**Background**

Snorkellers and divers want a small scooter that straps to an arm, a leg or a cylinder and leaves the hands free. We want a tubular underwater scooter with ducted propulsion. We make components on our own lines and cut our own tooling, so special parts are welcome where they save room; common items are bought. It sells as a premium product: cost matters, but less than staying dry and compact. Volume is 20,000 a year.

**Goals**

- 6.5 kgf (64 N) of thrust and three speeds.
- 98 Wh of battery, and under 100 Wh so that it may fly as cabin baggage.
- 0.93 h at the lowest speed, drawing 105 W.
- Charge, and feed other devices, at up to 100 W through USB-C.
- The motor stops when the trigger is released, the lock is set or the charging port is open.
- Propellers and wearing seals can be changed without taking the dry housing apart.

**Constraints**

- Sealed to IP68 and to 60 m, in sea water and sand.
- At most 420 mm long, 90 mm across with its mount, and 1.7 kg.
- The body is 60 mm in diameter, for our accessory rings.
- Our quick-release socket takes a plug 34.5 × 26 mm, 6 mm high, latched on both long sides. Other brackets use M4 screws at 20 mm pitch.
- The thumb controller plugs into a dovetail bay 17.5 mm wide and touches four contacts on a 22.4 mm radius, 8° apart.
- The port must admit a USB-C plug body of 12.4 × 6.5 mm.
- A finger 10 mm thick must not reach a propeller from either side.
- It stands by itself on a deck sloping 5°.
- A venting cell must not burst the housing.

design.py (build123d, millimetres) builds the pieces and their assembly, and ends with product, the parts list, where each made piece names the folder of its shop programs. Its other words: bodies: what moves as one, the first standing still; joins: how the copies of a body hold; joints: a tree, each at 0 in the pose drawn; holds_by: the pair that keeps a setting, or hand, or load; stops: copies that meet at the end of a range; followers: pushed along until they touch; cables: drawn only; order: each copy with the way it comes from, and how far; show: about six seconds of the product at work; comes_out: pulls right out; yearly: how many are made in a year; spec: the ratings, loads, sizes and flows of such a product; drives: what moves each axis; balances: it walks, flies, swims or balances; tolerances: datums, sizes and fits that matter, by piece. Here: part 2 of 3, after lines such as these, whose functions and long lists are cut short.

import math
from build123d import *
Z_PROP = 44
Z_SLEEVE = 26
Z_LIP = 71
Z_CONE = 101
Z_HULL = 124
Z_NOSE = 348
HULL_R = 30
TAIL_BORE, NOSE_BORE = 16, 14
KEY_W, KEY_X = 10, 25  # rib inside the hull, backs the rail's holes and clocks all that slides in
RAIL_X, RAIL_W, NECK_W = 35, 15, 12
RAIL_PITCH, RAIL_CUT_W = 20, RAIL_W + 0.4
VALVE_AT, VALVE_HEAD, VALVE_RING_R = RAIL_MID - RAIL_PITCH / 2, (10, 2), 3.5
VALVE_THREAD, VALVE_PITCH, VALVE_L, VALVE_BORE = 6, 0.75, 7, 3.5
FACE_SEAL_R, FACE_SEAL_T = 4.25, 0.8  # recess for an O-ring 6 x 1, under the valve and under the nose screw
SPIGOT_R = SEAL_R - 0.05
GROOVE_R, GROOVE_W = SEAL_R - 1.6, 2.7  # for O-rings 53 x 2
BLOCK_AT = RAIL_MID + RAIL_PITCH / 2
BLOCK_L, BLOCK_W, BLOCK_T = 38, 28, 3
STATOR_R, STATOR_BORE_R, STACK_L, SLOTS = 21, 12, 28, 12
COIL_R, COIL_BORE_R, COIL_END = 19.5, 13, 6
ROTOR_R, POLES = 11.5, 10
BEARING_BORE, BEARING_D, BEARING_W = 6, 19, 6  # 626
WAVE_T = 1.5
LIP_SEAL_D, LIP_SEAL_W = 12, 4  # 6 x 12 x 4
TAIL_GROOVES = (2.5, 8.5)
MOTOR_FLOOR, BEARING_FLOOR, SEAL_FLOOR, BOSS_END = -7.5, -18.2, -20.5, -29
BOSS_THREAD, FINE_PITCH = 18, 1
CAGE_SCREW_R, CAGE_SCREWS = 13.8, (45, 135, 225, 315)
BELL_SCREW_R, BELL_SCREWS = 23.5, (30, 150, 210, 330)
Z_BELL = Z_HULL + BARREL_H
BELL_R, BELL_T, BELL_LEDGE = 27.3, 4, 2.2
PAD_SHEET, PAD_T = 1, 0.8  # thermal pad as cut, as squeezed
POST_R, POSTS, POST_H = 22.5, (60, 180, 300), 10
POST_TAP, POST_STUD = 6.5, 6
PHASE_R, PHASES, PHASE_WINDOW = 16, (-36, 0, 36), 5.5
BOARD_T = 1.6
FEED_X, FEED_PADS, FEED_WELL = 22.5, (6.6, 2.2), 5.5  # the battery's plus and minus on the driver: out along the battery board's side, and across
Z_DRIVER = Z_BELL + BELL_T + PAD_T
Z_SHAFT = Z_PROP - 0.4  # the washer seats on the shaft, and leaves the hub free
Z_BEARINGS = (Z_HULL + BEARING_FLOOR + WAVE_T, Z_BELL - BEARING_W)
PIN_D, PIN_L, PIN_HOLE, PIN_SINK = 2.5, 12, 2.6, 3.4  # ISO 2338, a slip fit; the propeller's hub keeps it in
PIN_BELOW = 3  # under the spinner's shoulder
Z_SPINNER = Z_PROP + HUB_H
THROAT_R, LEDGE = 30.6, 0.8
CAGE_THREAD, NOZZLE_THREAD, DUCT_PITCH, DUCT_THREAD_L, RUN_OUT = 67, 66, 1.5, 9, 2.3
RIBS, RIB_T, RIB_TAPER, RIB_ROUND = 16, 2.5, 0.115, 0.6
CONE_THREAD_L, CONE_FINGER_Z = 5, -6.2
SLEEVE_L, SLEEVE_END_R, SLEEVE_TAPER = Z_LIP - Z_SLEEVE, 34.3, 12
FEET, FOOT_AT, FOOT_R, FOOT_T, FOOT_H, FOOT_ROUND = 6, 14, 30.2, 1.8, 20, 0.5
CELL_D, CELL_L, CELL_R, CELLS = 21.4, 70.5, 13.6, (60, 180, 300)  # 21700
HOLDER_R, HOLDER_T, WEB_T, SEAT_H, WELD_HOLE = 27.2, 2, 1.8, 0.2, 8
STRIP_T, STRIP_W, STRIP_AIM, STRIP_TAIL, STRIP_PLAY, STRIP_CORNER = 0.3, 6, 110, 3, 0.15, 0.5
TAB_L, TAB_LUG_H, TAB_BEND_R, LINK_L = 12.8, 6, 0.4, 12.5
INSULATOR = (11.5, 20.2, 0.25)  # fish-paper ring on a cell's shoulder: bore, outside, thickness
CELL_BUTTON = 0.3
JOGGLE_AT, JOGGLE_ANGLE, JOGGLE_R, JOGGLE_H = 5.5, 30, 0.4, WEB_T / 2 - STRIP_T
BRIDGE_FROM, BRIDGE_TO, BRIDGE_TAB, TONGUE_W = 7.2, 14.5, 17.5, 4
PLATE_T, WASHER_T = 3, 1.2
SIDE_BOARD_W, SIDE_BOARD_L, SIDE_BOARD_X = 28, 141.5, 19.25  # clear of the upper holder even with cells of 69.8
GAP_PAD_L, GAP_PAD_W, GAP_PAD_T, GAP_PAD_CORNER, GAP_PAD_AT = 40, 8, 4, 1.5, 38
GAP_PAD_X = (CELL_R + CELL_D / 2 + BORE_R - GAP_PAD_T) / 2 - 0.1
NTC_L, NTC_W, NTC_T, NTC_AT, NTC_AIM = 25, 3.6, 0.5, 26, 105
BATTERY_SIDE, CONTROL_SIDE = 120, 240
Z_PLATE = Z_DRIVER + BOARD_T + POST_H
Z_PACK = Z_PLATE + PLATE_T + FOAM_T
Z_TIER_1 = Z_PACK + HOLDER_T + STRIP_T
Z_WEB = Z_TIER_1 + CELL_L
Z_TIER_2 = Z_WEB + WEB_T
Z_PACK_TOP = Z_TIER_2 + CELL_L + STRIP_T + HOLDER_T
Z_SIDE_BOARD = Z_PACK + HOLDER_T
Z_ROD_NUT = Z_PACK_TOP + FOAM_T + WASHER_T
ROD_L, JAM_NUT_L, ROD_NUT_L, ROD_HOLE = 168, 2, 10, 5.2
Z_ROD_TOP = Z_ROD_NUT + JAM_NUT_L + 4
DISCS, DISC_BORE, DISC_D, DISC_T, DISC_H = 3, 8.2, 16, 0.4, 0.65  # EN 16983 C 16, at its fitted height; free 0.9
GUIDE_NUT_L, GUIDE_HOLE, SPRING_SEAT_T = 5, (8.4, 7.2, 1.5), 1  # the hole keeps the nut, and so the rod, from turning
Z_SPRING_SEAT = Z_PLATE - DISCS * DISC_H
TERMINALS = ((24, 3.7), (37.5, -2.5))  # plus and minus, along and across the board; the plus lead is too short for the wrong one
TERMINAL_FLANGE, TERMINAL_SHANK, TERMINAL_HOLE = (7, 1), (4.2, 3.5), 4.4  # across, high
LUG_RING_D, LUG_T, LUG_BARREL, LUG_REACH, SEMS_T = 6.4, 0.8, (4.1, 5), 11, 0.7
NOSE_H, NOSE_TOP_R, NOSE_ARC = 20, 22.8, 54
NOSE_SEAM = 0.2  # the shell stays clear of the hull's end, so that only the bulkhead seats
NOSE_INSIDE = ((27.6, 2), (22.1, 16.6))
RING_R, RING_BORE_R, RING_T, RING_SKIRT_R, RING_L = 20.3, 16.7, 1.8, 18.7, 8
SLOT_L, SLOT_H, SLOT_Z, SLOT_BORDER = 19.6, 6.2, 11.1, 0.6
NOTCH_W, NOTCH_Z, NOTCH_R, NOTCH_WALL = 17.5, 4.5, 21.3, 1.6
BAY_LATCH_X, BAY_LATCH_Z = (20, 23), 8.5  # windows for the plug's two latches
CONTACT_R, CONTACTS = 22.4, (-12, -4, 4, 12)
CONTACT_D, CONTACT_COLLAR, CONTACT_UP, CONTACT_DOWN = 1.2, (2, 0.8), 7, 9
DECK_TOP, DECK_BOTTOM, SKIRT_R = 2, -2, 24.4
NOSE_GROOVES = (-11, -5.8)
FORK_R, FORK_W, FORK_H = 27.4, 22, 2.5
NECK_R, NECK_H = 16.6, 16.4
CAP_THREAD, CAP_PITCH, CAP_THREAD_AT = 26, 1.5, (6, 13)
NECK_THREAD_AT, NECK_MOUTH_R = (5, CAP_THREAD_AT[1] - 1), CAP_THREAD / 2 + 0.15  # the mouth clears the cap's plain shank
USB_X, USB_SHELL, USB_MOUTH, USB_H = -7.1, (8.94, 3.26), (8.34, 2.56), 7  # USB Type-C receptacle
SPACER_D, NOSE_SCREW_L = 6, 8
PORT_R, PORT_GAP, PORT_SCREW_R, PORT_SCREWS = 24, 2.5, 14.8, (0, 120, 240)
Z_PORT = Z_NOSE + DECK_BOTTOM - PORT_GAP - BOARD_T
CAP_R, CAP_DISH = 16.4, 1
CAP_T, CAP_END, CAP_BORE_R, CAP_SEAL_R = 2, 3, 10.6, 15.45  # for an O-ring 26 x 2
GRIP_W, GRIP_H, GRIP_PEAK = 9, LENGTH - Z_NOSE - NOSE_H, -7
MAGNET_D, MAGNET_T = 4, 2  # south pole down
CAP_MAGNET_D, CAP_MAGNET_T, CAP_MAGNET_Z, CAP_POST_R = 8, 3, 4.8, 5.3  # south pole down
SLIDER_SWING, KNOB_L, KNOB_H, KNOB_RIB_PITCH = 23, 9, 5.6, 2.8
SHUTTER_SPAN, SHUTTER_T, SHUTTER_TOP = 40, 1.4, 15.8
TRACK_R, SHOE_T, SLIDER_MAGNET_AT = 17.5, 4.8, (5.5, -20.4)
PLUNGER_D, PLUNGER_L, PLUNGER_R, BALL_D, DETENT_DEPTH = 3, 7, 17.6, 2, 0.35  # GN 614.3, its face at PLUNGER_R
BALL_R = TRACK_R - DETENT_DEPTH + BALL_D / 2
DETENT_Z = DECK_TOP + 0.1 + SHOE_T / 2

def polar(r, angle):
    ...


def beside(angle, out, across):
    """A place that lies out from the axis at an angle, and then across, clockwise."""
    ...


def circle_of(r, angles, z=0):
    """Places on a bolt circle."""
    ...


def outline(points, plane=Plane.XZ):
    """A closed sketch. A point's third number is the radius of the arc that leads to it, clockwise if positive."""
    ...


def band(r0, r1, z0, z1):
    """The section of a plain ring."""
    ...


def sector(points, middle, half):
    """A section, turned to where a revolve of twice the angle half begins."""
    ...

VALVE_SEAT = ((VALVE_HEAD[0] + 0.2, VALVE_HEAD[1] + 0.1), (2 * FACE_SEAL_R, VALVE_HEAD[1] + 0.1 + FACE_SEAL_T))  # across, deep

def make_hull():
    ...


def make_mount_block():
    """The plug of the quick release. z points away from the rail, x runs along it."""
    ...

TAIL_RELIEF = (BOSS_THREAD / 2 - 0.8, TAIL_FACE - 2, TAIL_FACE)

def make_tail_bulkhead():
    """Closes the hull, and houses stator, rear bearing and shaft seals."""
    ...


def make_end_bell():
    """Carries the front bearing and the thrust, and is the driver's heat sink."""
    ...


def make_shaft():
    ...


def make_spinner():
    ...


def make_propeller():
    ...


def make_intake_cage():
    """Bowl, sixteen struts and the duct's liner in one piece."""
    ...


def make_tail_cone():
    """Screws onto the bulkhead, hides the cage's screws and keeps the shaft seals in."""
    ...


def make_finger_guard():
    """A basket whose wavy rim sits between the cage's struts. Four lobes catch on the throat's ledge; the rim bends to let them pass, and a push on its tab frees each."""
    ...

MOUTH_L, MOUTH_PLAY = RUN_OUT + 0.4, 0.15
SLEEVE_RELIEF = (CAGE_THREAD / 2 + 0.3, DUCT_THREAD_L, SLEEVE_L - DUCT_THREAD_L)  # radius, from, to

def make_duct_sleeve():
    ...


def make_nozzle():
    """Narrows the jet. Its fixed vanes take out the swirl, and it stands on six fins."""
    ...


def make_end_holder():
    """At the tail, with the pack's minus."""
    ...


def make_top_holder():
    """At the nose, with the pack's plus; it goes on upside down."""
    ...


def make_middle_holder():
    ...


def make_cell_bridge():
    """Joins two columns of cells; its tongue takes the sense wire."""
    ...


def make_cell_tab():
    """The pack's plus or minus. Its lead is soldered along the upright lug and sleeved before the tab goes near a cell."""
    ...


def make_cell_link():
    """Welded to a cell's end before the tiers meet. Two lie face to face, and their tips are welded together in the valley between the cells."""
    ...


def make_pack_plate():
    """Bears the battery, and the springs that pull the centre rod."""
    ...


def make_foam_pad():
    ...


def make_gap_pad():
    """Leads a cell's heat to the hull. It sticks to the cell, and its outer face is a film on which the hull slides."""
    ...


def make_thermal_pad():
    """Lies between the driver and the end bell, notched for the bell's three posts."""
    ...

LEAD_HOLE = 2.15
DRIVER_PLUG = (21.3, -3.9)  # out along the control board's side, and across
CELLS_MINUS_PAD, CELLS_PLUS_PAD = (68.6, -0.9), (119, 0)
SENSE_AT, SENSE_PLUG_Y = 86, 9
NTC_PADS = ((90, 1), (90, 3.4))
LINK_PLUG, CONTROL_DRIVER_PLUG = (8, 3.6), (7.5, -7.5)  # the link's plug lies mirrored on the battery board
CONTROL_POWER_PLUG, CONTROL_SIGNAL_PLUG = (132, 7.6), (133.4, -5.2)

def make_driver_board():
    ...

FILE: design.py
def make_battery_board():
    """x runs from the tail to the nose."""
    with BuildPart() as board:
        with BuildSketch():
            with Locations((SIDE_BOARD_L / 2, 0)):
                Rectangle(SIDE_BOARD_L, SIDE_BOARD_W)
            with Locations(CELLS_MINUS_PAD, CELLS_PLUS_PAD):
                Circle(LEAD_HOLE / 2, mode=Mode.SUBTRACT)
            with Locations(*TERMINALS):
                Circle(TERMINAL_HOLE / 2, mode=Mode.SUBTRACT)
        extrude(amount=BOARD_T)
    return board.part


def make_control_board():
    """x runs from the tail to the nose."""
    with BuildPart() as board:
        with BuildSketch():
            with Locations((SIDE_BOARD_L / 2, 0)):
                Rectangle(SIDE_BOARD_L, SIDE_BOARD_W)
        extrude(amount=BOARD_T)
    return board.part


PORT_HOLE, PORT_SCREW_HOLE, CONTACT_HOLE = 8.6, 2.4, CONTACT_D + 0.2
PORT_POWER_PLUG, PORT_SIGNAL_PLUG = (1, 17.5), (15, 44)  # under the board: x and y; radius and angle


def make_port_board():
    with BuildPart() as board:
        with BuildSketch():
            Circle(PORT_R)
            Circle(PORT_HOLE / 2, mode=Mode.SUBTRACT)
            with Locations(*circle_of(PORT_SCREW_R, PORT_SCREWS)):
                Circle(PORT_SCREW_HOLE / 2, mode=Mode.SUBTRACT)
            with Locations(*circle_of(CONTACT_R, CONTACTS)):
                Circle(CONTACT_HOLE / 2, mode=Mode.SUBTRACT)
        extrude(amount=BOARD_T)
    return board.part


# ================================================================ nose
NOSE_OUTSIDE = [(HULL_R, NOSE_SEAM), (HULL_R - 0.03, NOSE_SEAM + 0.9), (NOSE_TOP_R + 0.4, NOSE_H - 1.1, -NOSE_ARC), (NOSE_TOP_R - 1.4, NOSE_H, -2)]
NOSE_ROOM = [(NOSE_INSIDE[0][0] + 0.4, NOSE_SEAM), (NOSE_INSIDE[0][0] + 0.05, NOSE_SEAM + 0.4), *NOSE_INSIDE]


def slider_window(reach=HULL_R + 1):
    """The slot, which points to -y. A narrow border is sunk round it."""
    with BuildPart() as skin:
        revolve(outline([(0, 0), (HULL_R - SLOT_BORDER, 0), (NOSE_TOP_R + 0.4 - SLOT_BORDER, NOSE_H - 1.1, -NOSE_ARC), (0, NOSE_H - 1.1)]), Axis.Z)
    with BuildPart() as window:
        with BuildSketch(Plane.XZ.offset(RING_R)):
            with Locations((0, SLOT_Z)):
                SlotOverall(SLOT_L + 2 * SLOT_BORDER, SLOT_H + 2 * SLOT_BORDER)
        extrude(amount=reach - RING_R, taper=-1)
        add(skin.part, mode=Mode.SUBTRACT)
        with BuildSketch(Plane.XZ.offset(RING_R - 0.5)):
            with Locations((0, SLOT_Z)):
                SlotOverall(SLOT_L - 0.1, SLOT_H - 0.1)
        extrude(amount=HULL_R - RING_R, taper=-0.7)
    return window.part


def notch_plan(grow):
    """The dovetail bay for the controller's plug, seen from the nose."""
    r, y = NOTCH_R - grow, NOTCH_W / 2 + grow
    x = math.sqrt(r * r - y * y)
    return [(x, -y), (HULL_R + 2, 0.8 - y), (HULL_R + 2, y - 0.8), (x, y), (r, 0, r), (x, -y, r)]


def notch_body(grow, z0, z1):
    """The bay, widening upward by its draft."""
    with BuildPart() as bay:
        loft([outline(notch_plan(g)[-1:] + notch_plan(g)[1:-1], Plane.XY.offset(z)) for g, z in ((grow, z0), (grow + 0.2, z1))], ruled=True)
    return bay.part


def nose_room():
    with BuildPart() as walls:
        add(notch_body(NOTCH_WALL, NOTCH_Z - NOTCH_WALL, NOSE_H))
        # a window in each side wall, open below; the plug's latches catch under its top and bear on its outer edge
        with BuildSketch(Plane.XY.offset(DECK_TOP)):
            with Locations(*[(sum(BAY_LATCH_X) / 2, side * (NOTCH_W / 2 + 1.2)) for side in (1, -1)]):
                Rectangle(BAY_LATCH_X[1] - BAY_LATCH_X[0], 4)
        extrude(amount=BAY_LATCH_Z - DECK_TOP, taper=4, mode=Mode.SUBTRACT)
    with BuildPart() as room:
        revolve(outline([(0, NOSE_SEAM), *NOSE_ROOM, (0, NOSE_INSIDE[1][1])]), Axis.Z)
        add(walls.part, mode=Mode.SUBTRACT)
    return room.part


def make_nose():
    """The black shell. Water gets under it; the bulkhead inside seals the hull."""
    with BuildPart() as nose:
        revolve(outline([(0, NOSE_SEAM), *NOSE_OUTSIDE, (RING_R + 0.1, NOSE_H), (RING_R + 0.05, NOSE_H - RING_T), (RING_SKIRT_R + 0.23, NOSE_H - RING_T),
                         (RING_SKIRT_R + 0.2, NOSE_INSIDE[1][1]), (0, NOSE_INSIDE[1][1])]), Axis.Z)
        add(nose_room(), mode=Mode.SUBTRACT)
        add(notch_body(0, NOTCH_Z, NOSE_H + 1), mode=Mode.SUBTRACT)
        add(slider_window(), mode=Mode.SUBTRACT)
        with Locations(*circle_of(CONTACT_R, CONTACTS, NOTCH_Z)):
            Hole(0.8, NOTCH_WALL)
    return nose.part


NECK_MINOR_R = (CAP_THREAD - CAP_PITCH) / 2
NECK_MOUTH = [(NECK_MOUTH_R + 0.15, NECK_H), (NECK_MOUTH_R, NECK_H - 0.3), (NECK_MOUTH_R, NECK_THREAD_AT[1] + 0.15), (CAP_THREAD / 2, NECK_THREAD_AT[1])]
NECK_BORE = [*NECK_MOUTH, (CAP_THREAD / 2, NECK_THREAD_AT[0]), (NECK_MINOR_R, NECK_THREAD_AT[0] - 0.5)]
TRACK_SPAN = SHUTTER_SPAN + SLIDER_SWING / 2
DETENTS = (-90 + SLIDER_SWING / 2, -90 - SLIDER_SWING / 2)
CONTACT_PAD = [(CONTACT_R - 2.4, DECK_TOP), (CONTACT_R + 2.4, DECK_TOP), (CONTACT_R + 2.2, DECK_TOP + CONTACT_COLLAR[1]), (CONTACT_R - 2.2, DECK_TOP + CONTACT_COLLAR[1])]


def make_nose_bulkhead():
    """Clear, so that the lamps under it light the ring through its neck."""
    with BuildPart() as bulkhead:
        revolve(outline([(SPACER_D / 2 + 0.05, DECK_BOTTOM), (SKIRT_R - 0.5, DECK_BOTTOM), (SKIRT_R, DECK_BOTTOM - 0.5, 0.5),
                         (SKIRT_R + 0.2, -NOSE_BORE), (SPIGOT_R - 0.2, -NOSE_BORE),
                         (SPIGOT_R, 0.8 - NOSE_BORE), (SPIGOT_R, -0.2), (NOSE_INSIDE[0][0] - 0.05, -0.2),
                         (NOSE_INSIDE[0][0] - 0.1, DECK_TOP - 0.4), (NOSE_INSIDE[0][0] - 0.5, DECK_TOP),
                         (NECK_R + 0.8, DECK_TOP), (NECK_R + 0.12, DECK_TOP + 0.7, 0.72), (NECK_R - 0.04, NECK_H), *NECK_BORE,
                         (NECK_MINOR_R - 0.08, DECK_TOP + 0.7), (NECK_MINOR_R - 0.8, DECK_TOP, 0.75),
                         (FACE_SEAL_R + 0.03, DECK_TOP), (FACE_SEAL_R, DECK_TOP - FACE_SEAL_T), (SPACER_D / 2 + 0.1, DECK_TOP - FACE_SEAL_T)]), Axis.Z)
        for z in NOSE_GROOVES:
            revolve(band(GROOVE_R, HULL_R, z, z + GROOVE_W), Axis.Z, mode=Mode.SUBTRACT)
        # track for the slider, with a notch at each end of its travel
        revolve(sector([(NECK_R - 1, DECK_TOP), (TRACK_R, DECK_TOP), (TRACK_R - 0.05, DECK_TOP + SHOE_T + 0.3), (NECK_R - 1, DECK_TOP + SHOE_T + 1.5)],
                       -90, TRACK_SPAN), Axis.Z, 2 * TRACK_SPAN)
        with Locations(*circle_of(BALL_R, DETENTS, DECK_TOP)):
            Cone(BALL_D / 2 - 0.02, BALL_D / 2 + 0.06, SHOE_T + 2, align=(Align.CENTER, Align.CENTER, Align.MIN), mode=Mode.SUBTRACT)
        # fork over the hull's key
        with BuildSketch(Plane.XY.offset(-NOSE_BORE)):
            Circle(FORK_R)
            Circle(SKIRT_R + 0.6, mode=Mode.SUBTRACT)
            Rectangle(HULL_R, FORK_W, align=(Align.MIN, Align.CENTER), mode=Mode.INTERSECT)
            Rectangle(2 * HULL_R, KEY_W + 0.3, mode=Mode.SUBTRACT)
        extrude(amount=-FORK_H, taper=1)
        with Locations(*circle_of(PORT_SCREW_R, PORT_SCREWS, DECK_BOTTOM)):
            Cone(2.3, 2.4, PORT_GAP, align=(Align.CENTER, Align.CENTER, Align.MAX))
        with Locations(*[Location(p, (180, 0, 0)) for p in circle_of(PORT_SCREW_R, PORT_SCREWS, DECK_BOTTOM - PORT_GAP)]):
            Cone(0.87, 0.93, 5.6, align=(Align.CENTER, Align.CENTER, Align.MAX), mode=Mode.SUBTRACT)
        # the contacts' collars are sunk and potted in a pad, which reaches up to the bay's floor
        revolve(sector(CONTACT_PAD, 0, CONTACTS[-1] + 6), Axis.Z, 2 * (CONTACTS[-1] + 6))
        with Locations(*circle_of(CONTACT_R, CONTACTS, DECK_TOP)):
            Cylinder(CONTACT_COLLAR[0] / 2 + 0.1, CONTACT_COLLAR[1], align=(Align.CENTER, Align.CENTER, Align.MIN), mode=Mode.SUBTRACT)
            Cone(CONTACT_D / 2 + 0.03, CONTACT_D / 2 + 0.08, DECK_TOP - DECK_BOTTOM, align=(Align.CENTER, Align.CENTER, Align.MAX), mode=Mode.SUBTRACT)
        with BuildSketch(Plane.XY.offset(DECK_BOTTOM)):
            with Locations((USB_X, 0)):
                SlotOverall(USB_SHELL[0] + 0.25, USB_SHELL[1] + 0.25, rotation=90)
        extrude(amount=DECK_TOP - DECK_BOTTOM, taper=1, mode=Mode.SUBTRACT)
    return bulkhead.part


def make_light_ring():
    """Bonded to the bulkhead's neck and to the nose shell, which it holds down and against turning. Its origin lies in its face."""
    with BuildPart() as ring:
        revolve(outline([(RING_BORE_R, 0), (RING_R - 0.2, 0), (RING_R - 0.15, -RING_T), (RING_SKIRT_R, -RING_T),
                         (RING_SKIRT_R - 0.1, 0.4 - RING_L), (RING_SKIRT_R - 0.5, -RING_L),
                         (RING_BORE_R + 0.4, -RING_L), (RING_BORE_R + 0.07, 0.4 - RING_L)]), Axis.Z)
    return ring.part


def grip(wall):
    """The cap's fin, or with a wall its hollow."""
    low, half, top = NOSE_H - CAP_T - CAP_DISH - 1, GRIP_W / 2 - wall, NOSE_H + GRIP_H - wall
    if wall:
        side = [(-CAP_BORE_R + 0.5, low), (CAP_BORE_R - 1, low), (CAP_BORE_R - 1.2, NOSE_H + 0.5), (GRIP_PEAK, top, -28), (-CAP_BORE_R + 0.8, top - 1.2, -5)]
    else:
        side = [(1 - CAP_R, low), (CAP_R - 1.6, low), (CAP_R - 1.7, NOSE_H + 0.4), (GRIP_PEAK, top, -32), (1.3 - CAP_R, NOSE_H + 6, -11)]
    with BuildPart() as fin:
        extrude(outline(side), GRIP_W, both=True)
        extrude(outline([(-half, low), (half, low), (half - 0.3, top + 1), (0.3 - half, top + 1)], Plane.YZ), CAP_R, both=True, mode=Mode.INTERSECT)
        if not wall:
            fillet([e for e in fin.edges() if e.geom_type != GeomType.LINE and abs(e.center().Y) > 3], 1.2)
            split(bisect_by=Plane.XY.offset(NOSE_H - CAP_DISH - 0.5))
    return fin.part


def make_port_cap():
    with BuildPart() as cap:
        revolve(outline([(0, NOSE_H - CAP_DISH), (CAP_R - 4.3, NOSE_H - CAP_DISH), (CAP_R - 2, NOSE_H), (CAP_R - 0.5, NOSE_H),
                         (CAP_R - 0.05, NOSE_H - 0.5), (CAP_R, NECK_H), (CAP_SEAL_R, NECK_H), (CAP_SEAL_R - 0.05, NOSE_H - CAP_T),
                         (CAP_THREAD / 2 + 0.05, NOSE_H - CAP_T), (CAP_THREAD / 2 - 0.07, CAP_THREAD_AT[0]),
                         (CAP_THREAD / 2 - 1.05, CAP_THREAD_AT[0] - 1), (CAP_THREAD / 2 - 1.1, CAP_END),
                         (CAP_BORE_R, CAP_END), (CAP_BORE_R - 0.2, NOSE_H - CAP_T - CAP_DISH), (0, NOSE_H - CAP_T - CAP_DISH)]), Axis.Z)
        add(grip(0))
        # a slit post holds the magnet that tells that the cap is on; it lies on the axis, so the cap may stop at any angle
        post_h = NOSE_H - CAP_T - CAP_DISH - CAP_MAGNET_Z
        with Locations((0, 0, CAP_MAGNET_Z)):
            Cone(CAP_POST_R, CAP_POST_R + 0.15, post_h, align=(Align.CENTER, Align.CENTER, Align.MIN))
            Cone(CAP_POST_R - 1.8, CAP_POST_R - 1.95, post_h, align=(Align.CENTER, Align.CENTER, Align.MIN), mode=Mode.SUBTRACT)
            Cylinder(CAP_MAGNET_D / 2 + 0.08, CAP_MAGNET_T, align=(Align.CENTER, Align.CENTER, Align.MIN), mode=Mode.SUBTRACT)
        with BuildSketch(Plane.XY.offset(CAP_MAGNET_Z)):
            Rectangle(3 * CAP_POST_R, GRIP_W - 2 * CAP_T + 0.3)
        extrude(amount=post_h, taper=0.7, mode=Mode.SUBTRACT)
        add(grip(CAP_T), mode=Mode.SUBTRACT)
    return cap.part


def shutter_r(z):
    """The slider's face, 0.2 inside the nose shell."""
    (r0, z0), (r1, z1) = NOSE_INSIDE
    return r0 + (r1 - r0) * (z - z0) / (z1 - z0) - 0.2


def make_slider():
    """Drawn in the middle of its travel, looking to -y."""
    z0, z1 = DECK_TOP + 0.1, DECK_TOP + 0.1 + SHOE_T
    with BuildPart() as knob:
        with BuildSketch(Plane.XZ.offset(TRACK_R + 3)):
            with Locations((0, SLOT_Z)):
                SlotOverall(KNOB_L + 0.2, KNOB_H + 0.2)
        extrude(amount=10, taper=1)
        revolve(outline([(shutter_r(z1) - 0.5, z1), (shutter_r(z1) + 3.7, z1), (shutter_r(SHUTTER_TOP) + 3.7, SHUTTER_TOP),
                         (shutter_r(SHUTTER_TOP) - 0.5, SHUTTER_TOP)]), Axis.Z, mode=Mode.INTERSECT)
        # two grooves leave three ribs for the thumb
        for x in (-KNOB_RIB_PITCH / 2, KNOB_RIB_PITCH / 2):
            loft([outline([(x - 0.25, -r), (x - 0.9, -r - 1.6), (x + 0.9, -r - 1.6), (x + 0.25, -r)], Plane.XY.offset(z))
                  for z in (z1, SHUTTER_TOP) for r in [shutter_r(z) + 2.8]], mode=Mode.SUBTRACT)
    with BuildPart() as slider:
        revolve(sector([(TRACK_R + 0.15, z0 + 0.15), (shutter_r(z0) - 0.2, z0), (shutter_r(z0 + 0.8), z0 + 0.8),
                        (shutter_r(SHUTTER_TOP), SHUTTER_TOP), (shutter_r(SHUTTER_TOP) - SHUTTER_T, SHUTTER_TOP),
                        (shutter_r(z1) - SHUTTER_T, z1), (TRACK_R + 0.15, z1 - 0.15)], -90, SHUTTER_SPAN), Axis.Z, 2 * SHUTTER_SPAN)
        add(knob.part)
        with Locations((0, -PLUNGER_R - PLUNGER_L, DETENT_Z)):
            Cylinder(PLUNGER_D / 2 + 0.04, PLUNGER_L + 2, rotation=(-90, 0, 0), align=(Align.CENTER, Align.CENTER, Align.MIN), mode=Mode.SUBTRACT)
        with BuildSketch(Plane.XY.offset(DETENT_Z)):
            with Locations((SLIDER_MAGNET_AT[0], SLIDER_MAGNET_AT[1] + 3)):
                SlotCenterToCenter(6, MAGNET_D + 0.1, rotation=90)
        extrude(amount=MAGNET_T / 2 + 0.05, both=True, mode=Mode.SUBTRACT)
    return slider.part


CONTACT_PROFILE = [(0, -CONTACT_DOWN), (CONTACT_D / 2, -CONTACT_DOWN), (CONTACT_D / 2, 0), (CONTACT_COLLAR[0] / 2, 0), (CONTACT_COLLAR[0] / 2, CONTACT_COLLAR[1]),
                   (CONTACT_D / 2, CONTACT_COLLAR[1]), (CONTACT_D / 2, CONTACT_UP - 0.3), (CONTACT_D / 2 - 0.25, CONTACT_UP), (0, CONTACT_UP)]


def make_contact_pin():
    with BuildPart() as pin:
        revolve(outline(CONTACT_PROFILE), Axis.Z)
    return pin.part


# ================================================================ bought parts
def ring(bore, outside, height, edge=0):
    with BuildPart() as part:
        revolve(band(bore / 2, outside / 2, 0, height), Axis.Z)
        if edge:
            chamfer(part.edges().filter_by(GeomType.CIRCLE).group_by(SortBy.RADIUS)[-1], edge)
    return part.part


def bearing_rings():
    """626."""
    mid = BEARING_W / 2
    with BuildPart() as inner:
        revolve(outline([(BEARING_BORE / 2, 0), (5.1, 0), (5.1, mid - 1.2), (5.1, mid + 1.2, 1.7), (5.1, BEARING_W), (BEARING_BORE / 2, BEARING_W)]), Axis.Z)
    with BuildPart() as outer:
        r = BEARING_D / 2
        revolve(outline([(5.3, 0.2), (7.8, 0.2), (7.8, 0), (r - 0.3, 0), (r, 0.3), (r, BEARING_W - 0.3),
                         (r - 0.3, BEARING_W), (7.8, BEARING_W), (7.8, BEARING_W - 0.2),
                         (5.3, BEARING_W - 0.2), (5.3, mid + 1.33), (5.3, mid - 1.33, -1.67)]), Axis.Z)
    return inner.part, outer.part


def o_ring(bore, cord):
    with BuildPart() as part:
        Torus((bore + cord) / 2, cord / 2)
    return part.part


def screw(d, length, head, socket, depth):
    """head: its outline from the shank to the axis."""
    with BuildPart() as part:
        revolve(outline([(0, -length), (0.38 * d, -length), (d / 2, 0.12 * d - length), *head]), Axis.Z)
        with BuildSketch(Plane.XY.offset(head[-1][1])):
            RegularPolygon(socket / 2, 6, major_radius=False)
        extrude(amount=-depth, mode=Mode.SUBTRACT)
    return part.part


def button_screw(d, length):
    r, h, socket = {3: (2.85, 1.65, 2), 4: (3.8, 2.2, 2.5)}[d]
    return screw(d, length, [(d / 2, 0), (r, 0), (r, 0.15 * h), (0.42 * d, h, -0.9 * d), (0, h)], socket, 0.6 * h)


def countersunk_screw(d, length):
    r, socket = {3: (3.36, 2), 4: (4.48, 2.5)}[d]
    return screw(d, length, [(d / 2, d / 2 - r), (r, 0), (0, 0)], socket, 0.45 * d)


def make_nose_screw():
    return screw(4, NOSE_SCREW_L, [(2, 0), (4.7, 0), (4.7, 0.8), (3.7, 0.8), (1.7, 2.2, -3.6), (0, 2.2)], 2.5, 1.3)


def make_relief_valve():
    r, h = VALVE_HEAD[0] / 2, VALVE_HEAD[1]
    with BuildPart() as valve:
        add(screw(VALVE_THREAD, VALVE_L, [(VALVE_THREAD / 2, 0), (r, 0), (r, h - 0.3), (r - 0.3, h), (0, h)], 4, h))
        revolve(outline([(VALVE_RING_R - 0.3, h), (VALVE_RING_R, h - 0.3), (VALVE_RING_R + 0.3, h)]), Axis.Z, mode=Mode.SUBTRACT)
        with Locations(down(0, 0, -VALVE_L)):
            Hole(VALVE_BORE / 2, VALVE_L - 2)
    return valve.part


def make_disc_spring():
    """Its small end lies at z = 0."""
    with BuildPart() as spring:
        revolve(outline([(DISC_BORE / 2, 0), (DISC_D / 2, DISC_H - DISC_T), (DISC_D / 2, DISC_H), (DISC_BORE / 2, DISC_T)]), Axis.Z)
    return spring.part


def make_feed_terminal():
    """Its flange stands on z = 0, and its shank goes through the board."""
    (flange, high), (shank, deep) = TERMINAL_FLANGE, TERMINAL_SHANK
    with BuildPart() as terminal:
        revolve(outline([(1.5, -deep), (shank / 2 - 0.3, -deep), (shank / 2, 0.3 - deep), (shank / 2, 0), (flange / 2, 0), (flange / 2, high), (1.5, high)]), Axis.Z)
    return terminal.part


def make_feed_lug():
    """Its barrel points to -x."""
    d, length = LUG_BARREL
    with BuildPart() as lug:
        with BuildSketch():
            Circle(LUG_RING_D / 2)
            Rectangle(LUG_REACH - length + 1, d - 1, align=(Align.MAX, Align.CENTER))
            Circle(1.6, mode=Mode.SUBTRACT)
        extrude(amount=LUG_T)
        with Locations(Plane((-LUG_REACH, 0, d / 2), z_dir=(1, 0, 0))):
            Cylinder(d / 2, length, align=(Align.CENTER, Align.CENTER, Align.MIN))
            Cylinder(d / 2 - LUG_T - 0.1, length, align=(Align.CENTER, Align.CENTER, Align.MIN), mode=Mode.SUBTRACT)
    return lug.part


def make_terminal_screw():
    """Its origin lies under its captive spring washer."""
    return screw(3, 6 - SEMS_T, [(1.5, 0), (3, 0), (3, SEMS_T), (2.85, SEMS_T), (2.85, SEMS_T + 0.25), (1.26, SEMS_T + 1.65, -2.7), (0, SEMS_T + 1.65)], 2, 1)


def make_plunger_body():
    """Its rolled lip keeps the ball in."""
    r, bore = PLUNGER_D / 2, BALL_D / 2 + 0.05
    with BuildPart() as body:
        revolve(outline([(bore - 0.12, 0), (r - 0.2, 0), (r, 0.3), (r, PLUNGER_L - 0.3), (r - 0.3, PLUNGER_L), (0, PLUNGER_L),
                         (0, PLUNGER_L - 0.4), (bore, PLUNGER_L - 0.4), (bore, 0.3)]), Axis.Z)
    return body.part


def make_thermistor():
    with BuildPart() as film:
        Box(NTC_T, NTC_W, NTC_L, align=(Align.MIN, Align.CENTER, Align.MIN))
    return film.part


def make_usb_socket():
    with BuildPart() as socket:
        with BuildSketch():
            SlotOverall(*USB_SHELL, rotation=90)
        extrude(amount=USB_H)
        with BuildSketch(Plane.XY.offset(USB_H)):
            SlotOverall(*USB_MOUTH, rotation=90)
        extrude(amount=-6.2, mode=Mode.SUBTRACT)
        Box(0.7, 6.69, USB_H - 1.75, align=(Align.CENTER, Align.CENTER, Align.MIN))
    return socket.part

def make_board_screw():
    with BuildPart() as part:
        revolve(outline([(0, -6.5), (0.2, -6.5), (1.1, -4.74), (1.1, 0), (2.1, 0), (2.1, 1.06), (1.4, 1.83), (0, 1.83)]), Axis.Z)
        with Locations((0, 0, 1.83)):
            Box(2, 0.5, 2, mode=Mode.SUBTRACT)
            Box(0.5, 2, 2, mode=Mode.SUBTRACT)
    return part.part


def hexagon(flats, height, thread, tapped=None, stud=0):
    """A nut, or a standoff that is tapped from above and has a stud below."""
    with BuildPart() as part:
        with BuildSketch():
            RegularPolygon(flats / 2, 6, major_radius=False)
        extrude(amount=height)
        with Locations((0, 0, height)):
            Hole(thread / 2, tapped or height)
        if stud:
            Cylinder(thread / 2, stud, align=(Align.CENTER, Align.CENTER, Align.MAX))
    return part.part


def rod(d, z0, z1, edge):
    with BuildPart() as part:
        revolve(band(0, d / 2, z0, z1), Axis.Z)
        chamfer(part.edges().filter_by(GeomType.CIRCLE), edge)
    return part.part


def make_ball():
    with BuildPart() as part:
        Sphere(BALL_D / 2)
    return part.part


def make_cell():
    """21700, minus at z = 0."""
    r = CELL_D / 2
    with BuildPart() as cell:
        revolve(outline([(0, 0), (r - 0.5, 0), (r, 0.5), (r, CELL_L - 4.4), (r - 0.4, CELL_L - 3.8),
                         (r, CELL_L - 3.2), (r, CELL_L - 0.9), (r - 0.6, CELL_L - CELL_BUTTON), (7, CELL_L - CELL_BUTTON),
                         (7, CELL_L - 1.2), (5, CELL_L - 1.2), (4.5, CELL_L), (0, CELL_L)]), Axis.Z)
    return cell.part


def make_lip_seal():
    """The lip looks down, to the water. The rubber case is 0.2 over its bore, as ISO 6194 has it."""
    r = LIP_SEAL_D / 2 + 0.1
    with BuildPart() as seal:
        revolve(outline([(r, 0), (r, LIP_SEAL_W), (3.3, LIP_SEAL_W), (3.3, 2), (2.85, 1.1), (3.4, 0.4), (4.2, 0.4), (4.2, 2.8), (5, 2.8), (5, 0)]), Axis.Z)
    return seal.part


def stator_slots():
    with BuildSketch() as slots:
        with PolarLocations(0, SLOTS, 180 / SLOTS):
            Polygon((COIL_BORE_R + 0.3, -1.8), (COIL_R - 1, -3.1), (COIL_R - 1, 3.1), (COIL_BORE_R + 0.3, 1.8), align=None)
    return slots.sketch


def make_stator():
    with BuildPart() as stator:
        revolve(band(STATOR_BORE_R, STATOR_R - 0.02, 0, STACK_L), Axis.Z)
        extrude(stator_slots(), STACK_L, mode=Mode.SUBTRACT)
        with PolarLocations(STATOR_BORE_R + 0.5, SLOTS, 180 / SLOTS):
            Box(2, 1.4, STACK_L, align=(Align.CENTER, Align.CENTER, Align.MIN), mode=Mode.SUBTRACT)
    return stator.part


def make_winding():
    with BuildPart() as winding:
        extrude(stator_slots(), STACK_L)
        for z, way in ((0, -1), (STACK_L, 1)):
            tip = z + way * COIL_END
            revolve(outline([(COIL_BORE_R, z), (COIL_R, z), (COIL_R, tip - way * 2.5), (COIL_R - 2.5, tip, -way * 2.5),
                             (COIL_BORE_R + 2.5, tip), (COIL_BORE_R, tip - way * 2.5, -way * 2.5)]), Axis.Z)
    return winding.part


def make_rotor():
    with BuildPart() as rotor:
        revolve(band(4, ROTOR_R, 0, STACK_L), Axis.Z)
        with PolarLocations(ROTOR_R, POLES):
            Box(4, 1, STACK_L, align=(Align.CENTER, Align.CENTER, Align.MIN), mode=Mode.SUBTRACT)
    return rotor.part


# ================================================================ places
def up(z, turn=0):
    return Location((0, 0, z), (0, 0, turn))


def down(x, y, z):
    return Location((x, y, z), (180, 0, 0))


def on_cell(angle, z, aim=0):
    return Location((*polar(CELL_R, angle), z), (0, 0, angle + aim))


def beside_pack(angle, out=SIDE_BOARD_X, z=Z_SIDE_BOARD):
    return Location(Plane((*polar(out, angle), z), x_dir=(0, 0, 1), z_dir=(*polar(1, angle), 0)))


ON_RAIL = Location(Plane((RAIL_X, 0, Z_HULL + BLOCK_AT), x_dir=(0, 0, 1), z_dir=(1, 0, 0)))
ON_VALVE = beside_pack(0, RAIL_X - VALVE_SEAT[0][1], Z_HULL + VALVE_AT)
ON_NTC = on_cell(CELLS[0], Z_TIER_2 + NTC_AT, NTC_AIM) * Location((CELL_D / 2, 0, 0))
ON_SLIDER = up(Z_NOSE, SLIDER_SWING / 2)
ON_TERMINALS = [beside_pack(BATTERY_SIDE) * Location((*at, BOARD_T)) for at in TERMINALS]
COLUMN_UP = (True, True, False)  # the third column's cells point down
ON_CELLS = [on_cell(a, z) if way else down(*polar(CELL_R, a), z + CELL_L) for z in (Z_TIER_1, Z_TIER_2) for a, way in zip(CELLS, COLUMN_UP)]
MOTOR = "frameless brushless inrunner motor 4228, 24 V 500 W, wound for 500 rpm/V, sensorless"
PLUNGER = "spring plunger GN 614.3, 3 x 7, stainless, captive ball 2, stroke 0.65, 4.5 to 7.5 N"

if __name__ == "__main__":
    bridge, tab, foam, insulator, disc_spring = make_cell_bridge(), make_cell_tab(), make_foam_pad(), ring(*INSULATOR), make_disc_spring()
    terminal, lug, terminal_screw = make_feed_terminal(), make_feed_lug(), make_terminal_screw()
    cell, link, contact, hull_ring, lip_seal = make_cell(), make_cell_link(), make_contact_pin(), o_ring(53, 2), make_lip_seal()
    inner_ring, outer_ring = bearing_rings()
    motor_screw, cage_screw, block_screw, board_screw = button_screw(3, 8), countersunk_screw(3, 10), countersunk_screw(4, 8), make_board_screw()
    standoff, gap_pad, face_ring = hexagon(5, POST_H, 3, POST_TAP, POST_STUD), make_gap_pad(), o_ring(6, 1)
    assembly = Compound(children=[
        up(Z_HULL) * make_hull(),  # Hull-1
        ON_VALVE * up(-FACE_SEAL_T / 2) * face_ring,  # Valve O-ring-1
        ON_VALVE * make_relief_valve(),  # Relief valve-1
        ON_RAIL * make_mount_block(),  # Mount block-1
        *[ON_RAIL * Location((x, 0, BLOCK_T - 0.02)) * block_screw for x in (-RAIL_PITCH / 2, RAIL_PITCH / 2)],  # Block screw, thread lock
        up(Z_HULL) * make_tail_bulkhead(),  # Tail bulkhead-1
        *[up(z + GROOVE_W / 2) * hull_ring for z in (*[Z_HULL + g for g in TAIL_GROOVES], *[Z_NOSE + g for g in NOSE_GROOVES])],  # Hull O-ring
        up(Z_HULL) * make_stator(),  # Motor stator-1
        up(Z_HULL) * make_winding(),  # Motor winding-1
        up(Z_HULL) * make_rotor(),  # Motor rotor-1
        up(Z_SHAFT) * make_shaft(),  # Shaft-1
        *[up(z) * inner_ring for z in Z_BEARINGS],  # Bearing inner ring
        *[up(z) * outer_ring for z in Z_BEARINGS],  # Bearing outer ring
        up(Z_HULL + BEARING_FLOOR) * ring(14.5, 18.7, WAVE_T),  # Wave spring-1
        *[up(Z_HULL + SEAL_FLOOR - k * LIP_SEAL_W) * lip_seal for k in (1, 2)],  # Shaft seal
        up(Z_BELL) * make_end_bell(),  # End bell-1
        *[Location(p) * motor_screw for p in circle_of(BELL_SCREW_R, BELL_SCREWS, Z_BELL + BELL_LEDGE) + circle_of(POST_R, POSTS, Z_PLATE + PLATE_T)],  # Motor screw, thread lock
        up(Z_BELL + BELL_T - (PAD_SHEET - PAD_T) / 2) * make_thermal_pad(),  # Thermal pad-1
        up(Z_DRIVER) * make_driver_board(),  # Driver board-1
        *[Location(p) * standoff for p in circle_of(POST_R, POSTS, Z_DRIVER + BOARD_T)],  # Standoff
        up(Z_PLATE) * make_pack_plate(),  # Pack plate-1
        up(Z_ROD_TOP) * rod(4, -ROD_L, 0, 0.45),  # Centre rod-1
        up(Z_SPRING_SEAT) * hexagon(7, GUIDE_NUT_L, 4),  # Guide nut-1
        *[(down(0, 0, Z_PLATE - k * DISC_H) if k % 2 else up(Z_PLATE - (k + 1) * DISC_H)) * disc_spring for k in range(DISCS)],  # Disc spring
        up(Z_SPRING_SEAT - SPRING_SEAT_T) * ring(4.3, 12, SPRING_SEAT_T),  # Spring seat-1
        up(Z_SPRING_SEAT - SPRING_SEAT_T - 3.2) * hexagon(7, 3.2, 4),  # Lock nut-1
        up(Z_SPRING_SEAT + GUIDE_NUT_L) * ring(4.05, 4.8, Z_ROD_NUT - WASHER_T - Z_SPRING_SEAT - GUIDE_NUT_L),  # Rod sleeve-1
        *[up(z - 0.5) * foam for z in (Z_PLATE + PLATE_T, Z_PACK_TOP)],  # Foam pad
        up(Z_PACK) * make_end_holder(),  # End holder-1
        down(0, 0, Z_PACK_TOP) * make_top_holder(),  # Top holder-1
        up(Z_WEB) * make_middle_holder(),  # Middle holder-1
        *[place * cell for place in ON_CELLS],  # Cell
        *[place * up(CELL_L - CELL_BUTTON) * insulator for place in ON_CELLS],  # Insulating ring
        on_cell(CELLS[0], Z_TIER_1 - STRIP_T, STRIP_AIM) * tab,  # Cell tab-1
        on_cell(CELLS[1], Z_TIER_2 + CELL_L, -STRIP_AIM) * down(0, 0, STRIP_T) * tab,  # Cell tab-2
        up(Z_TIER_1 - STRIP_T, CONTROL_SIDE) * bridge,  # Cell bridge-1
        up(Z_TIER_2 + CELL_L) * bridge,  # Cell bridge-2
        *[on_cell(a, Z_WEB, STRIP_AIM) * way * link for way in (up(0), down(0, 0, WEB_T)) for a in CELLS],  # Cell link
        *[beside_pack(a, GAP_PAD_X, z + GAP_PAD_AT) * gap_pad for z in (Z_TIER_1, Z_TIER_2) for a in CELLS],  # Gap pad
        ON_NTC * make_thermistor(),  # Cell thermistor-1
        beside_pack(BATTERY_SIDE) * make_battery_board(),  # Battery board-1
        *[place * terminal for place in ON_TERMINALS],  # Feed terminal
        *[place * up(TERMINAL_FLANGE[1]) * lug for place in ON_TERMINALS],  # Feed lug
        *[place * up(TERMINAL_FLANGE[1] + LUG_T) * terminal_screw for place in ON_TERMINALS],  # Terminal screw
        beside_pack(CONTROL_SIDE) * make_control_board(),  # Control board-1
        up(Z_ROD_NUT - WASHER_T) * ring(4.3, 20, WASHER_T),  # Pack washer-1
        up(Z_ROD_NUT) * hexagon(7, JAM_NUT_L, 4),  # Jam nut-1
        up(Z_ROD_NUT + JAM_NUT_L) * hexagon(7, ROD_NUT_L, 4),  # Coupling nut-1
        up(Z_NOSE) * make_nose_bulkhead(),  # Nose bulkhead-1
        up(Z_NOSE + DECK_BOTTOM) * ring(4.3, SPACER_D, DECK_TOP - DECK_BOTTOM),  # Deck spacer-1
        up(Z_NOSE + DECK_TOP - FACE_SEAL_T / 2) * face_ring,  # Screw O-ring-1
        up(Z_NOSE + DECK_TOP) * make_nose_screw(),  # Nose screw-1
        *[Location(p) * contact for p in circle_of(CONTACT_R, CONTACTS, Z_NOSE + DECK_TOP)],  # Contact pin
        up(Z_PORT) * make_port_board(),  # Port board-1
        Location((USB_X, 0, Z_PORT + BOARD_T)) * make_usb_socket(),  # USB-C socket-1
        *[down(*p) * board_screw for p in circle_of(PORT_SCREW_R, PORT_SCREWS, Z_PORT)],  # Board screw
        up(Z_NOSE) * make_nose(),  # Nose-1
        up(Z_NOSE + NOSE_H) * make_light_ring(),  # Light ring-1
        ON_SLIDER * make_slider(),  # Slider-1
        ON_SLIDER * Location((0, -BALL_R, DETENT_Z)) * make_ball(),  # Detent ball-1
        ON_SLIDER * Location((0, -PLUNGER_R, DETENT_Z), (90, 0, 0)) * make_plunger_body(),  # Detent plunger-1
        ON_SLIDER * Location((*SLIDER_MAGNET_AT, DETENT_Z - MAGNET_T / 2)) * rod(MAGNET_D, 0, MAGNET_T, 0.15),  # Magnet-1
        up(Z_NOSE + CAP_MAGNET_Z) * rod(CAP_MAGNET_D, 0, CAP_MAGNET_T, 0.15),  # Cap magnet-1
        up(Z_NOSE) * make_port_cap(),  # Port cap-1
        up(Z_NOSE + (NECK_H + NOSE_H - CAP_T) / 2) * o_ring(26, 2),  # Cap O-ring-1
        up(Z_LIP) * make_intake_cage(),  # Intake cage-1
        *[down(*p) * cage_screw for p in circle_of(CAGE_SCREW_R, CAGE_SCREWS, Z_CONE + 0.04)],  # Cage screw, thread lock
        up(Z_CONE) * make_tail_cone(),  # Tail cone-1
        up(Z_LIP + LEDGE, 180 / RIBS) * make_finger_guard(),  # Finger guard-1
        up(Z_SPINNER) * make_spinner(),  # Spinner-1
        Location((-PIN_L / 2, 0, Z_SPINNER - PIN_BELOW), (0, 90, 0)) * rod(PIN_D, 0, PIN_L, 0.25),  # Propeller pin-1
        up(Z_PROP) * make_propeller(),  # Propeller-1
        up(Z_SHAFT - 0.8) * ring(4.3, 9, 0.8),  # Propeller washer-1
        down(0, 0, Z_SHAFT - 0.8) * button_screw(4, 8),  # Propeller screw, thread lock-1
        up(Z_SLEEVE) * make_duct_sleeve(),  # Duct sleeve-1
        up(0, FOOT_AT) * make_nozzle(),  # Nozzle-1
    ])


def made(folder, material, finish, **more):
    return {"folder": folder, "material": material, "finish": finish, **more}


def thread(male, d, pitch, z0, z1):
    return {"male": male, "d": d, "pitch": pitch, "from": [0, 0, z0], "to": [0, 0, z1]}


def held(*features, **more):
    return {"general": "ISO 2768-mK", "features": list(features), **more}


def bore(z, size, **more):
    return {"at": [0, 0, z], "size": size, **more}


def skin(r, z, size, **more):
    return {"at": [0, r, z], "size": size, **more}


def face(r, z, place):
    return {"at": [0, r, z], "place": place}


def spigot(grooves):
    """The land between two O-rings, and the roots of their grooves."""
    return [skin(SPIGOT_R, (sum(grooves) + GROOVE_W) / 2, "h9"), *[skin(GROOVE_R, z + GROOVE_W / 2, "h9", ra=1.6) for z in grooves]]


def copies(name, *numbers):
    return [f"{name}-{n}" for n in numbers]


def put(names, way, travel):
    return {"put": [names] if isinstance(names, str) else names, "from": list(way), "travel": travel}


# ================================================================ cables
POWER_LEAD, WIRE, SENSE_WIRE, HARNESS = 2.6, 1.6, 0.9, 2.4  # 1.5, 0.5 and 0.08 mm2; eleven cores in a sleeve
POWER_MOUTH, SIGNAL_MOUTH = 4, 2.7  # from a plug's middle


def lead(d, colour, *corners):
    """A cable along a line of corners, each rounded to more than three of its diameters."""
    p = [Vector(c) for c in corners]
    ways = [(b - a).normalized() for a, b in zip(p, p[1:])]
    stations = [(p[0], ways[0])]
    for at, before, after in zip(p[1:], ways, ways[1:]):
        tangent = 3.2 * d * math.tan(math.radians(before.get_angle(after)) / 2)
        stations += [(at - before * tangent, before), (at + after * tangent, after)]
    return {"d": d, "finish": f"{colour} rubber",
            "through": [["hull", [round(v, 3) for v in at], [round(v, 4) for v in way]] for at, way in [*stations, (p[-1], ways[-1])]]}


def in_valley(angle, out, across, z):
    return (*beside(angle, out, across), z)


def over_board(angle, x, y, height):
    return in_valley(angle, SIDE_BOARD_X + BOARD_T + height, y, Z_SIDE_BOARD + x)


def power_leads():
    phases = [lead(POWER_LEAD, colour, (*polar(PHASE_R, a), Z_HULL + STACK_L + COIL_END), (*polar(PHASE_R, a), Z_DRIVER))
              for a, colour in zip(PHASES, ("blue", "yellow", "white"))]
    # from the tabs' lugs; the minus lies deep in the valley where it passes behind the terminals
    minus, plus = (on_cell(cell, z, way * STRIP_AIM) * Location((TAB_L + STRIP_T + POWER_LEAD / 2, 0, way * TAB_LUG_H / 3))
                   for cell, z, way in ((CELLS[0], Z_TIER_1, 1), (CELLS[1], Z_TIER_2 + CELL_L, -1)))
    minus, plus, z = minus.position, plus.position, Z_SIDE_BOARD + CELLS_MINUS_PAD[0]
    deep = [in_valley(BATTERY_SIDE, out, 0, height) for out, height in ((13.2, Z_TIER_1 + 17), (13.2, z - 17), (15.4, z - 9), (15.4, z - 2.8))]
    cells = [lead(POWER_LEAD, "black", minus, (minus.X, minus.Y, Z_TIER_1 + 10), *deep, over_board(BATTERY_SIDE, *CELLS_MINUS_PAD, -BOARD_T)),
             lead(POWER_LEAD, "red", plus, (plus.X, plus.Y, Z_SIDE_BOARD + CELLS_PLUS_PAD[0] + 3), over_board(BATTERY_SIDE, *CELLS_PLUS_PAD, -BOARD_T))]
    # the driver's two leads are soldered on the bench, and crimped and sleeved in their lugs
    barrel_h = TERMINAL_FLANGE[1] + LUG_BARREL[0] / 2
    feed = [lead(POWER_LEAD, colour, *[over_board(BATTERY_SIDE, *p) for p in ((x - LUG_REACH, y, barrel_h), (x - LUG_REACH - 2, y, barrel_h), (1, across, 3.8))],
                 in_valley(BATTERY_SIDE, FEED_X, across, Z_DRIVER + BOARD_T + 4), in_valley(BATTERY_SIDE, FEED_X, across, Z_DRIVER + BOARD_T))
            for colour, (x, y), across in zip(("red", "black"), TERMINALS, FEED_PADS)]
    return phases + cells + feed


def sense_wires():
    """From the five joints between the cells, round the outside of the pack, and from the thermistor, to the battery board."""
    z, tongue, tip, tip_z = Z_SIDE_BOARD + SENSE_AT, (BRIDGE_TAB - 1, 0), (14.5, 2.6), Z_TIER_2 - JOGGLE_H
    wires = [lead(SENSE_WIRE, "white", in_valley(BATTERY_SIDE, *tip, tip_z), in_valley(BATTERY_SIDE, *tip, z), over_board(BATTERY_SIDE, SENSE_AT, 0, -BOARD_T))]
    for valley, start, start_z, level in ((0, tongue, Z_TIER_2 + CELL_L, 0.5), (0, tip, tip_z, -0.5),
                                          (CONTROL_SIDE, tongue, Z_TIER_1, -0.5), (CONTROL_SIDE, tip, tip_z, 0.5)):
        side = -1 if valley else 1
        way = [beside(valley, 18.4, 6.5), beside(valley, 18.4, 17.5), polar(26.4, 176)] if valley else [polar(25.5, 36), polar(26.4, 62)]
        wires.append(lead(SENSE_WIRE, "white", in_valley(valley, *start, start_z), in_valley(valley, *start, z + level), *[(*p, z + level) for p in way],
                          *[over_board(BATTERY_SIDE, SENSE_AT + level, side * (SENSE_PLUG_Y + y), 1.4) for y in (6, SIGNAL_MOUTH)]))
    for pad, y in zip(NTC_PADS, (0.9, -0.9)):
        start = (ON_NTC * Location((NTC_T, y, 0))).position
        wires.append(lead(SENSE_WIRE, "black", start, (start.X, start.Y, Z_SIDE_BOARD + pad[0]), over_board(BATTERY_SIDE, *pad, -BOARD_T)))
    return wires


def harnesses():
    low, (x, y) = Z_PLATE - 3.4 - Z_SIDE_BOARD, LINK_PLUG
    link = [lead(WIRE, colour, over_board(BATTERY_SIDE, x - POWER_MOUTH, -y - k, 1.5),
                 over_board(BATTERY_SIDE, low, -y - k, 1.5), over_board(CONTROL_SIDE, low, y + k, 1.5),
                 over_board(CONTROL_SIDE, x - POWER_MOUTH, y + k, 1.5)) for k, colour in zip((-3, -1, 1, 3), ("black", "red", "green", "yellow"))]
    x, y = CONTROL_DRIVER_PLUG
    driver = lead(WIRE, "grey", over_board(CONTROL_SIDE, x - SIGNAL_MOUTH, y, 1.8), over_board(CONTROL_SIDE, -4, y, 1.8),
                  *[in_valley(CONTROL_SIDE, *DRIVER_PLUG, Z_DRIVER + BOARD_T + h) for h in (7, 4.3)])
    # the nose's leads each lie in a spare turn round the centre nut, so that it can be plugged in 100 mm clear of the hull
    under, over = Z_ROD_NUT + 1.3, Z_ROD_NUT + 3.9
    x, y = CONTROL_POWER_PLUG
    turn = ((15.5, 200, over), (14.5, 155, under), *[(14.5, a, under) for a in (100, 40, -20)], (13, -80, under + 1), (10.5, -140, over), (12, 165, over + 0.5))
    charge = [lead(WIRE, colour, over_board(CONTROL_SIDE, x + POWER_MOUTH, y + k, 1.5), over_board(CONTROL_SIDE, over - Z_SIDE_BOARD, y + k, 1.5),
                   *[(*polar(r + k, a), z) for r, a, z in turn],
                   *[(PORT_POWER_PLUG[0] - back, PORT_POWER_PLUG[1] + k, Z_PORT - 1.1) for back in (10 + k, POWER_MOUTH)]) for k, colour in ((-1, "black"), (1, "red"))]
    x, y = CONTROL_SIGNAL_PLUG
    turn = (*[(22.5, a, under) for a in range(-60, 166, 45)], (19.5, 205, under), (18.6, 255, over - 1), (19.5, 305, over + 1))
    port = lead(HARNESS, "grey", over_board(CONTROL_SIDE, x + SIGNAL_MOUTH, y, 1.6), over_board(CONTROL_SIDE, under - Z_SIDE_BOARD, y, 2.6),
                *[(*polar(r, a), z) for r, a, z in turn],
                *[in_valley(PORT_SIGNAL_PLUG[1], PORT_SIGNAL_PLUG[0], back, Z_PORT - 1.5) for back in (14.5, SIGNAL_MOUTH)])
    return [*link, driver, *charge, port]


THRUST, PEAK_TORQUE = 64, 0.8  # N, N m
ABOVE, BELOW = (0, 0, 1), (0, 0, -1)
BATTERY_OUT = (*polar(1, BATTERY_SIDE), 0)
SLIDER_OUT = (*polar(1, DETENTS[0]), 0)
SLIDER_IN = (*polar(-1, DETENTS[0]), 0)
GREY, BLACK, STEEL = "#4a464b anodised aluminium", "#23242a plastic", "stainless steel"

product = {
    "name": "Underwater scooter",
    "yearly": 20000,
    "pieces": {
        "Hull": made("hull", "aluminium 6063-T6", GREY),
        "Mount block": made("mount_block", "PA6-GF30", BLACK),
        "Tail bulkhead": made("tail_bulkhead", "aluminium 6061-T6", "#23242a anodised aluminium",
                              threads=[thread(True, BOSS_THREAD, FINE_PITCH, BOSS_END, TAIL_RELIEF[1])]),
        "End bell": made("end_bell", "aluminium A380", "aluminium"),
        "Shaft": made("shaft", "stainless steel 316", STEEL),
        "Spinner": made("spinner", "aluminium 6061-T6", "#b3121c anodised aluminium"),
        "Propeller": made("propeller", "PA6-GF30", BLACK),
        "Intake cage": made("intake_cage", "PBT-GF30", BLACK, threads=[thread(True, CAGE_THREAD, DUCT_PITCH, -DUCT_THREAD_L, -RUN_OUT)]),
        "Tail cone": made("tail_cone", "PBT-GF30", BLACK, threads=[thread(False, BOSS_THREAD, FINE_PITCH, -0.3, -CONE_THREAD_L)]),
        "Finger guard": made("finger_guard", "acetal (POM)", BLACK),
        "Duct sleeve": made("duct_sleeve", "aluminium 6063-T6", GREY, threads=[thread(False, CAGE_THREAD, DUCT_PITCH, SLEEVE_L - MOUTH_L, SLEEVE_RELIEF[2]),
                                                                              thread(False, NOZZLE_THREAD, DUCT_PITCH, MOUTH_L, SLEEVE_RELIEF[1])]),
        "Nozzle": made("nozzle", "PBT-GF30", BLACK, threads=[thread(True, NOZZLE_THREAD, DUCT_PITCH, Z_SLEEVE + DUCT_THREAD_L, Z_SLEEVE + RUN_OUT)]),
        "Nose": made("nose", "PC-ABS", BLACK),
        "Nose bulkhead": made("nose_bulkhead", "PC", "clear", threads=[thread(False, CAP_THREAD, CAP_PITCH, *reversed(NECK_THREAD_AT))]),
        "Light ring": made("light_ring", "PC", "#2bd43c plastic"),
        "Port cap": made("port_cap", "PC-ABS", "#34353a plastic", threads=[thread(True, CAP_THREAD, CAP_PITCH, *CAP_THREAD_AT)]),
        "Slider": made("slider", "PA6-GF30", "#34353a plastic"),
        "Contact pin": made("contact_pin", "brass C260", "gold"),
        "End holder": made("end_holder", "PC-ABS V0", "#55585e plastic"),
        "Top holder": made("top_holder", "PC-ABS V0", "#55585e plastic"),
        "Middle holder": made("middle_holder", "PC-ABS V0", "#55585e plastic"),
        "Cell bridge": made("cell_bridge", "copper", "copper"),
        "Cell tab": made("cell_tab", "copper", "copper"),
        "Cell link": made("cell_link", "copper", "copper"),
        "Pack plate": made("pack_plate", "aluminium 5052-H32", "aluminium"),
        "Foam pad": made("foam_pad", "foam", "black foam"),
        "Thermal pad": made("thermal_pad", "silicone", "blue rubber"),
        "Gap pad": made("gap_pad", "silicone", "grey rubber"),  # 3 W/m K: at full thrust the cells end 22 K over the water
        "Driver board": made("driver_board", "FR4", "green plastic"),
        "Battery board": made("battery_board", "FR4", "green plastic"),
        "Control board": made("control_board", "FR4", "green plastic"),
        "Port board": made("port_board", "FR4", "green plastic"),
        "Motor stator": {"bought": MOTOR, "material": "steel", "finish": "steel", "grams": 105},
        "Motor winding": {"bought": MOTOR, "material": "copper", "finish": "copper", "grams": 70},
        "Motor rotor": {"bought": MOTOR, "material": "steel", "finish": "nickel", "grams": 70},
        "Bearing inner ring": {"bought": "BEARING 626"},
        "Bearing outer ring": {"bought": "BEARING 626"},
        "Wave spring": {"bought": "wave spring for a 19 mm bearing, 14.5 x 18.7, free 3, 50 N at 1.5",
                        "material": "spring steel", "finish": "steel", "grams": 0.3},
        "Shaft seal": {"bought": "rotary shaft lip seal 6 x 12 x 4, FKM, 10 bar", "material": "rubber FKM", "finish": "brown rubber", "grams": 0.6},
        "Hull O-ring": {"bought": "ORING 53x2", "material": "rubber NBR"},
        "Cap O-ring": {"bought": "ORING 26x2", "material": "rubber NBR"},
        "Screw O-ring": {"bought": "ORING 6x1", "material": "rubber NBR"},
        "Valve O-ring": {"bought": "ORING 6x1", "material": "rubber NBR"},
        "Relief valve": {"bought": "pressure relief valve M6 x 0.75, flush head 10 x 2, bore 3.5, opens at 0.5 bar, tight to 10 bar from outside",
                         "material": "stainless steel 316", "finish": STEEL, "grams": 2.2, "threads": [thread(True, VALVE_THREAD, VALVE_PITCH, 0, -VALVE_L)]},
        "Cell thermistor": {"bought": "NTC film thermistor 10 k, 25 x 3.6 x 0.5, with leads", "material": "PET", "finish": "#c98a2b plastic", "grams": 0.1},
        "USB-C socket": {"bought": "USB Type-C receptacle, upright, sealed, 20 V 5 A", "material": "brass", "finish": "nickel", "grams": 0.7},
        "Cell": {"bought": "lithium-ion cell 21700, 3.6 V 4.5 Ah, 45 A", "material": "steel", "finish": "#3f7fbf plastic", "grams": 70},  # sleeved
        "Insulating ring": {"bought": "self-adhesive fish-paper ring for 21700 cells, 11.5 x 20.2 x 0.25", "material": "card", "finish": "green card", "grams": 0.06},
        "Feed terminal": {"bought": "solder-in screw terminal M3, tinned brass, flange 7 x 1, shank 4.2 x 3.5, 50 A", "material": "brass", "finish": "tin", "grams": 0.5,
                          "threads": [thread(False, 3, 0.5, TERMINAL_FLANGE[1], -TERMINAL_SHANK[1])]},
        "Feed lug": {"bought": "crimp ring terminal M3, 1.5 to 2.5 mm2, tinned copper", "material": "copper", "finish": "tin", "grams": 0.7},
        "Terminal screw": {"bought": "button head screw M3 x 6 with a captive spring washer", "material": "stainless steel 304", "finish": STEEL, "grams": 0.6,
                           "threads": [thread(True, 3, 0.5, 0, SEMS_T - 6)]},
        "Magnet": {"bought": "MAGNET 4x2"},
        "Cap magnet": {"bought": "MAGNET 8x3"},
        "Detent plunger": {"bought": PLUNGER, "material": "stainless steel 316", "finish": STEEL, "grams": 0.25},
        "Detent ball": {"bought": PLUNGER, "material": "stainless steel 316", "finish": STEEL, "grams": 0.03},
        "Centre rod": {"bought": f"ROD M4x{ROD_L}"},
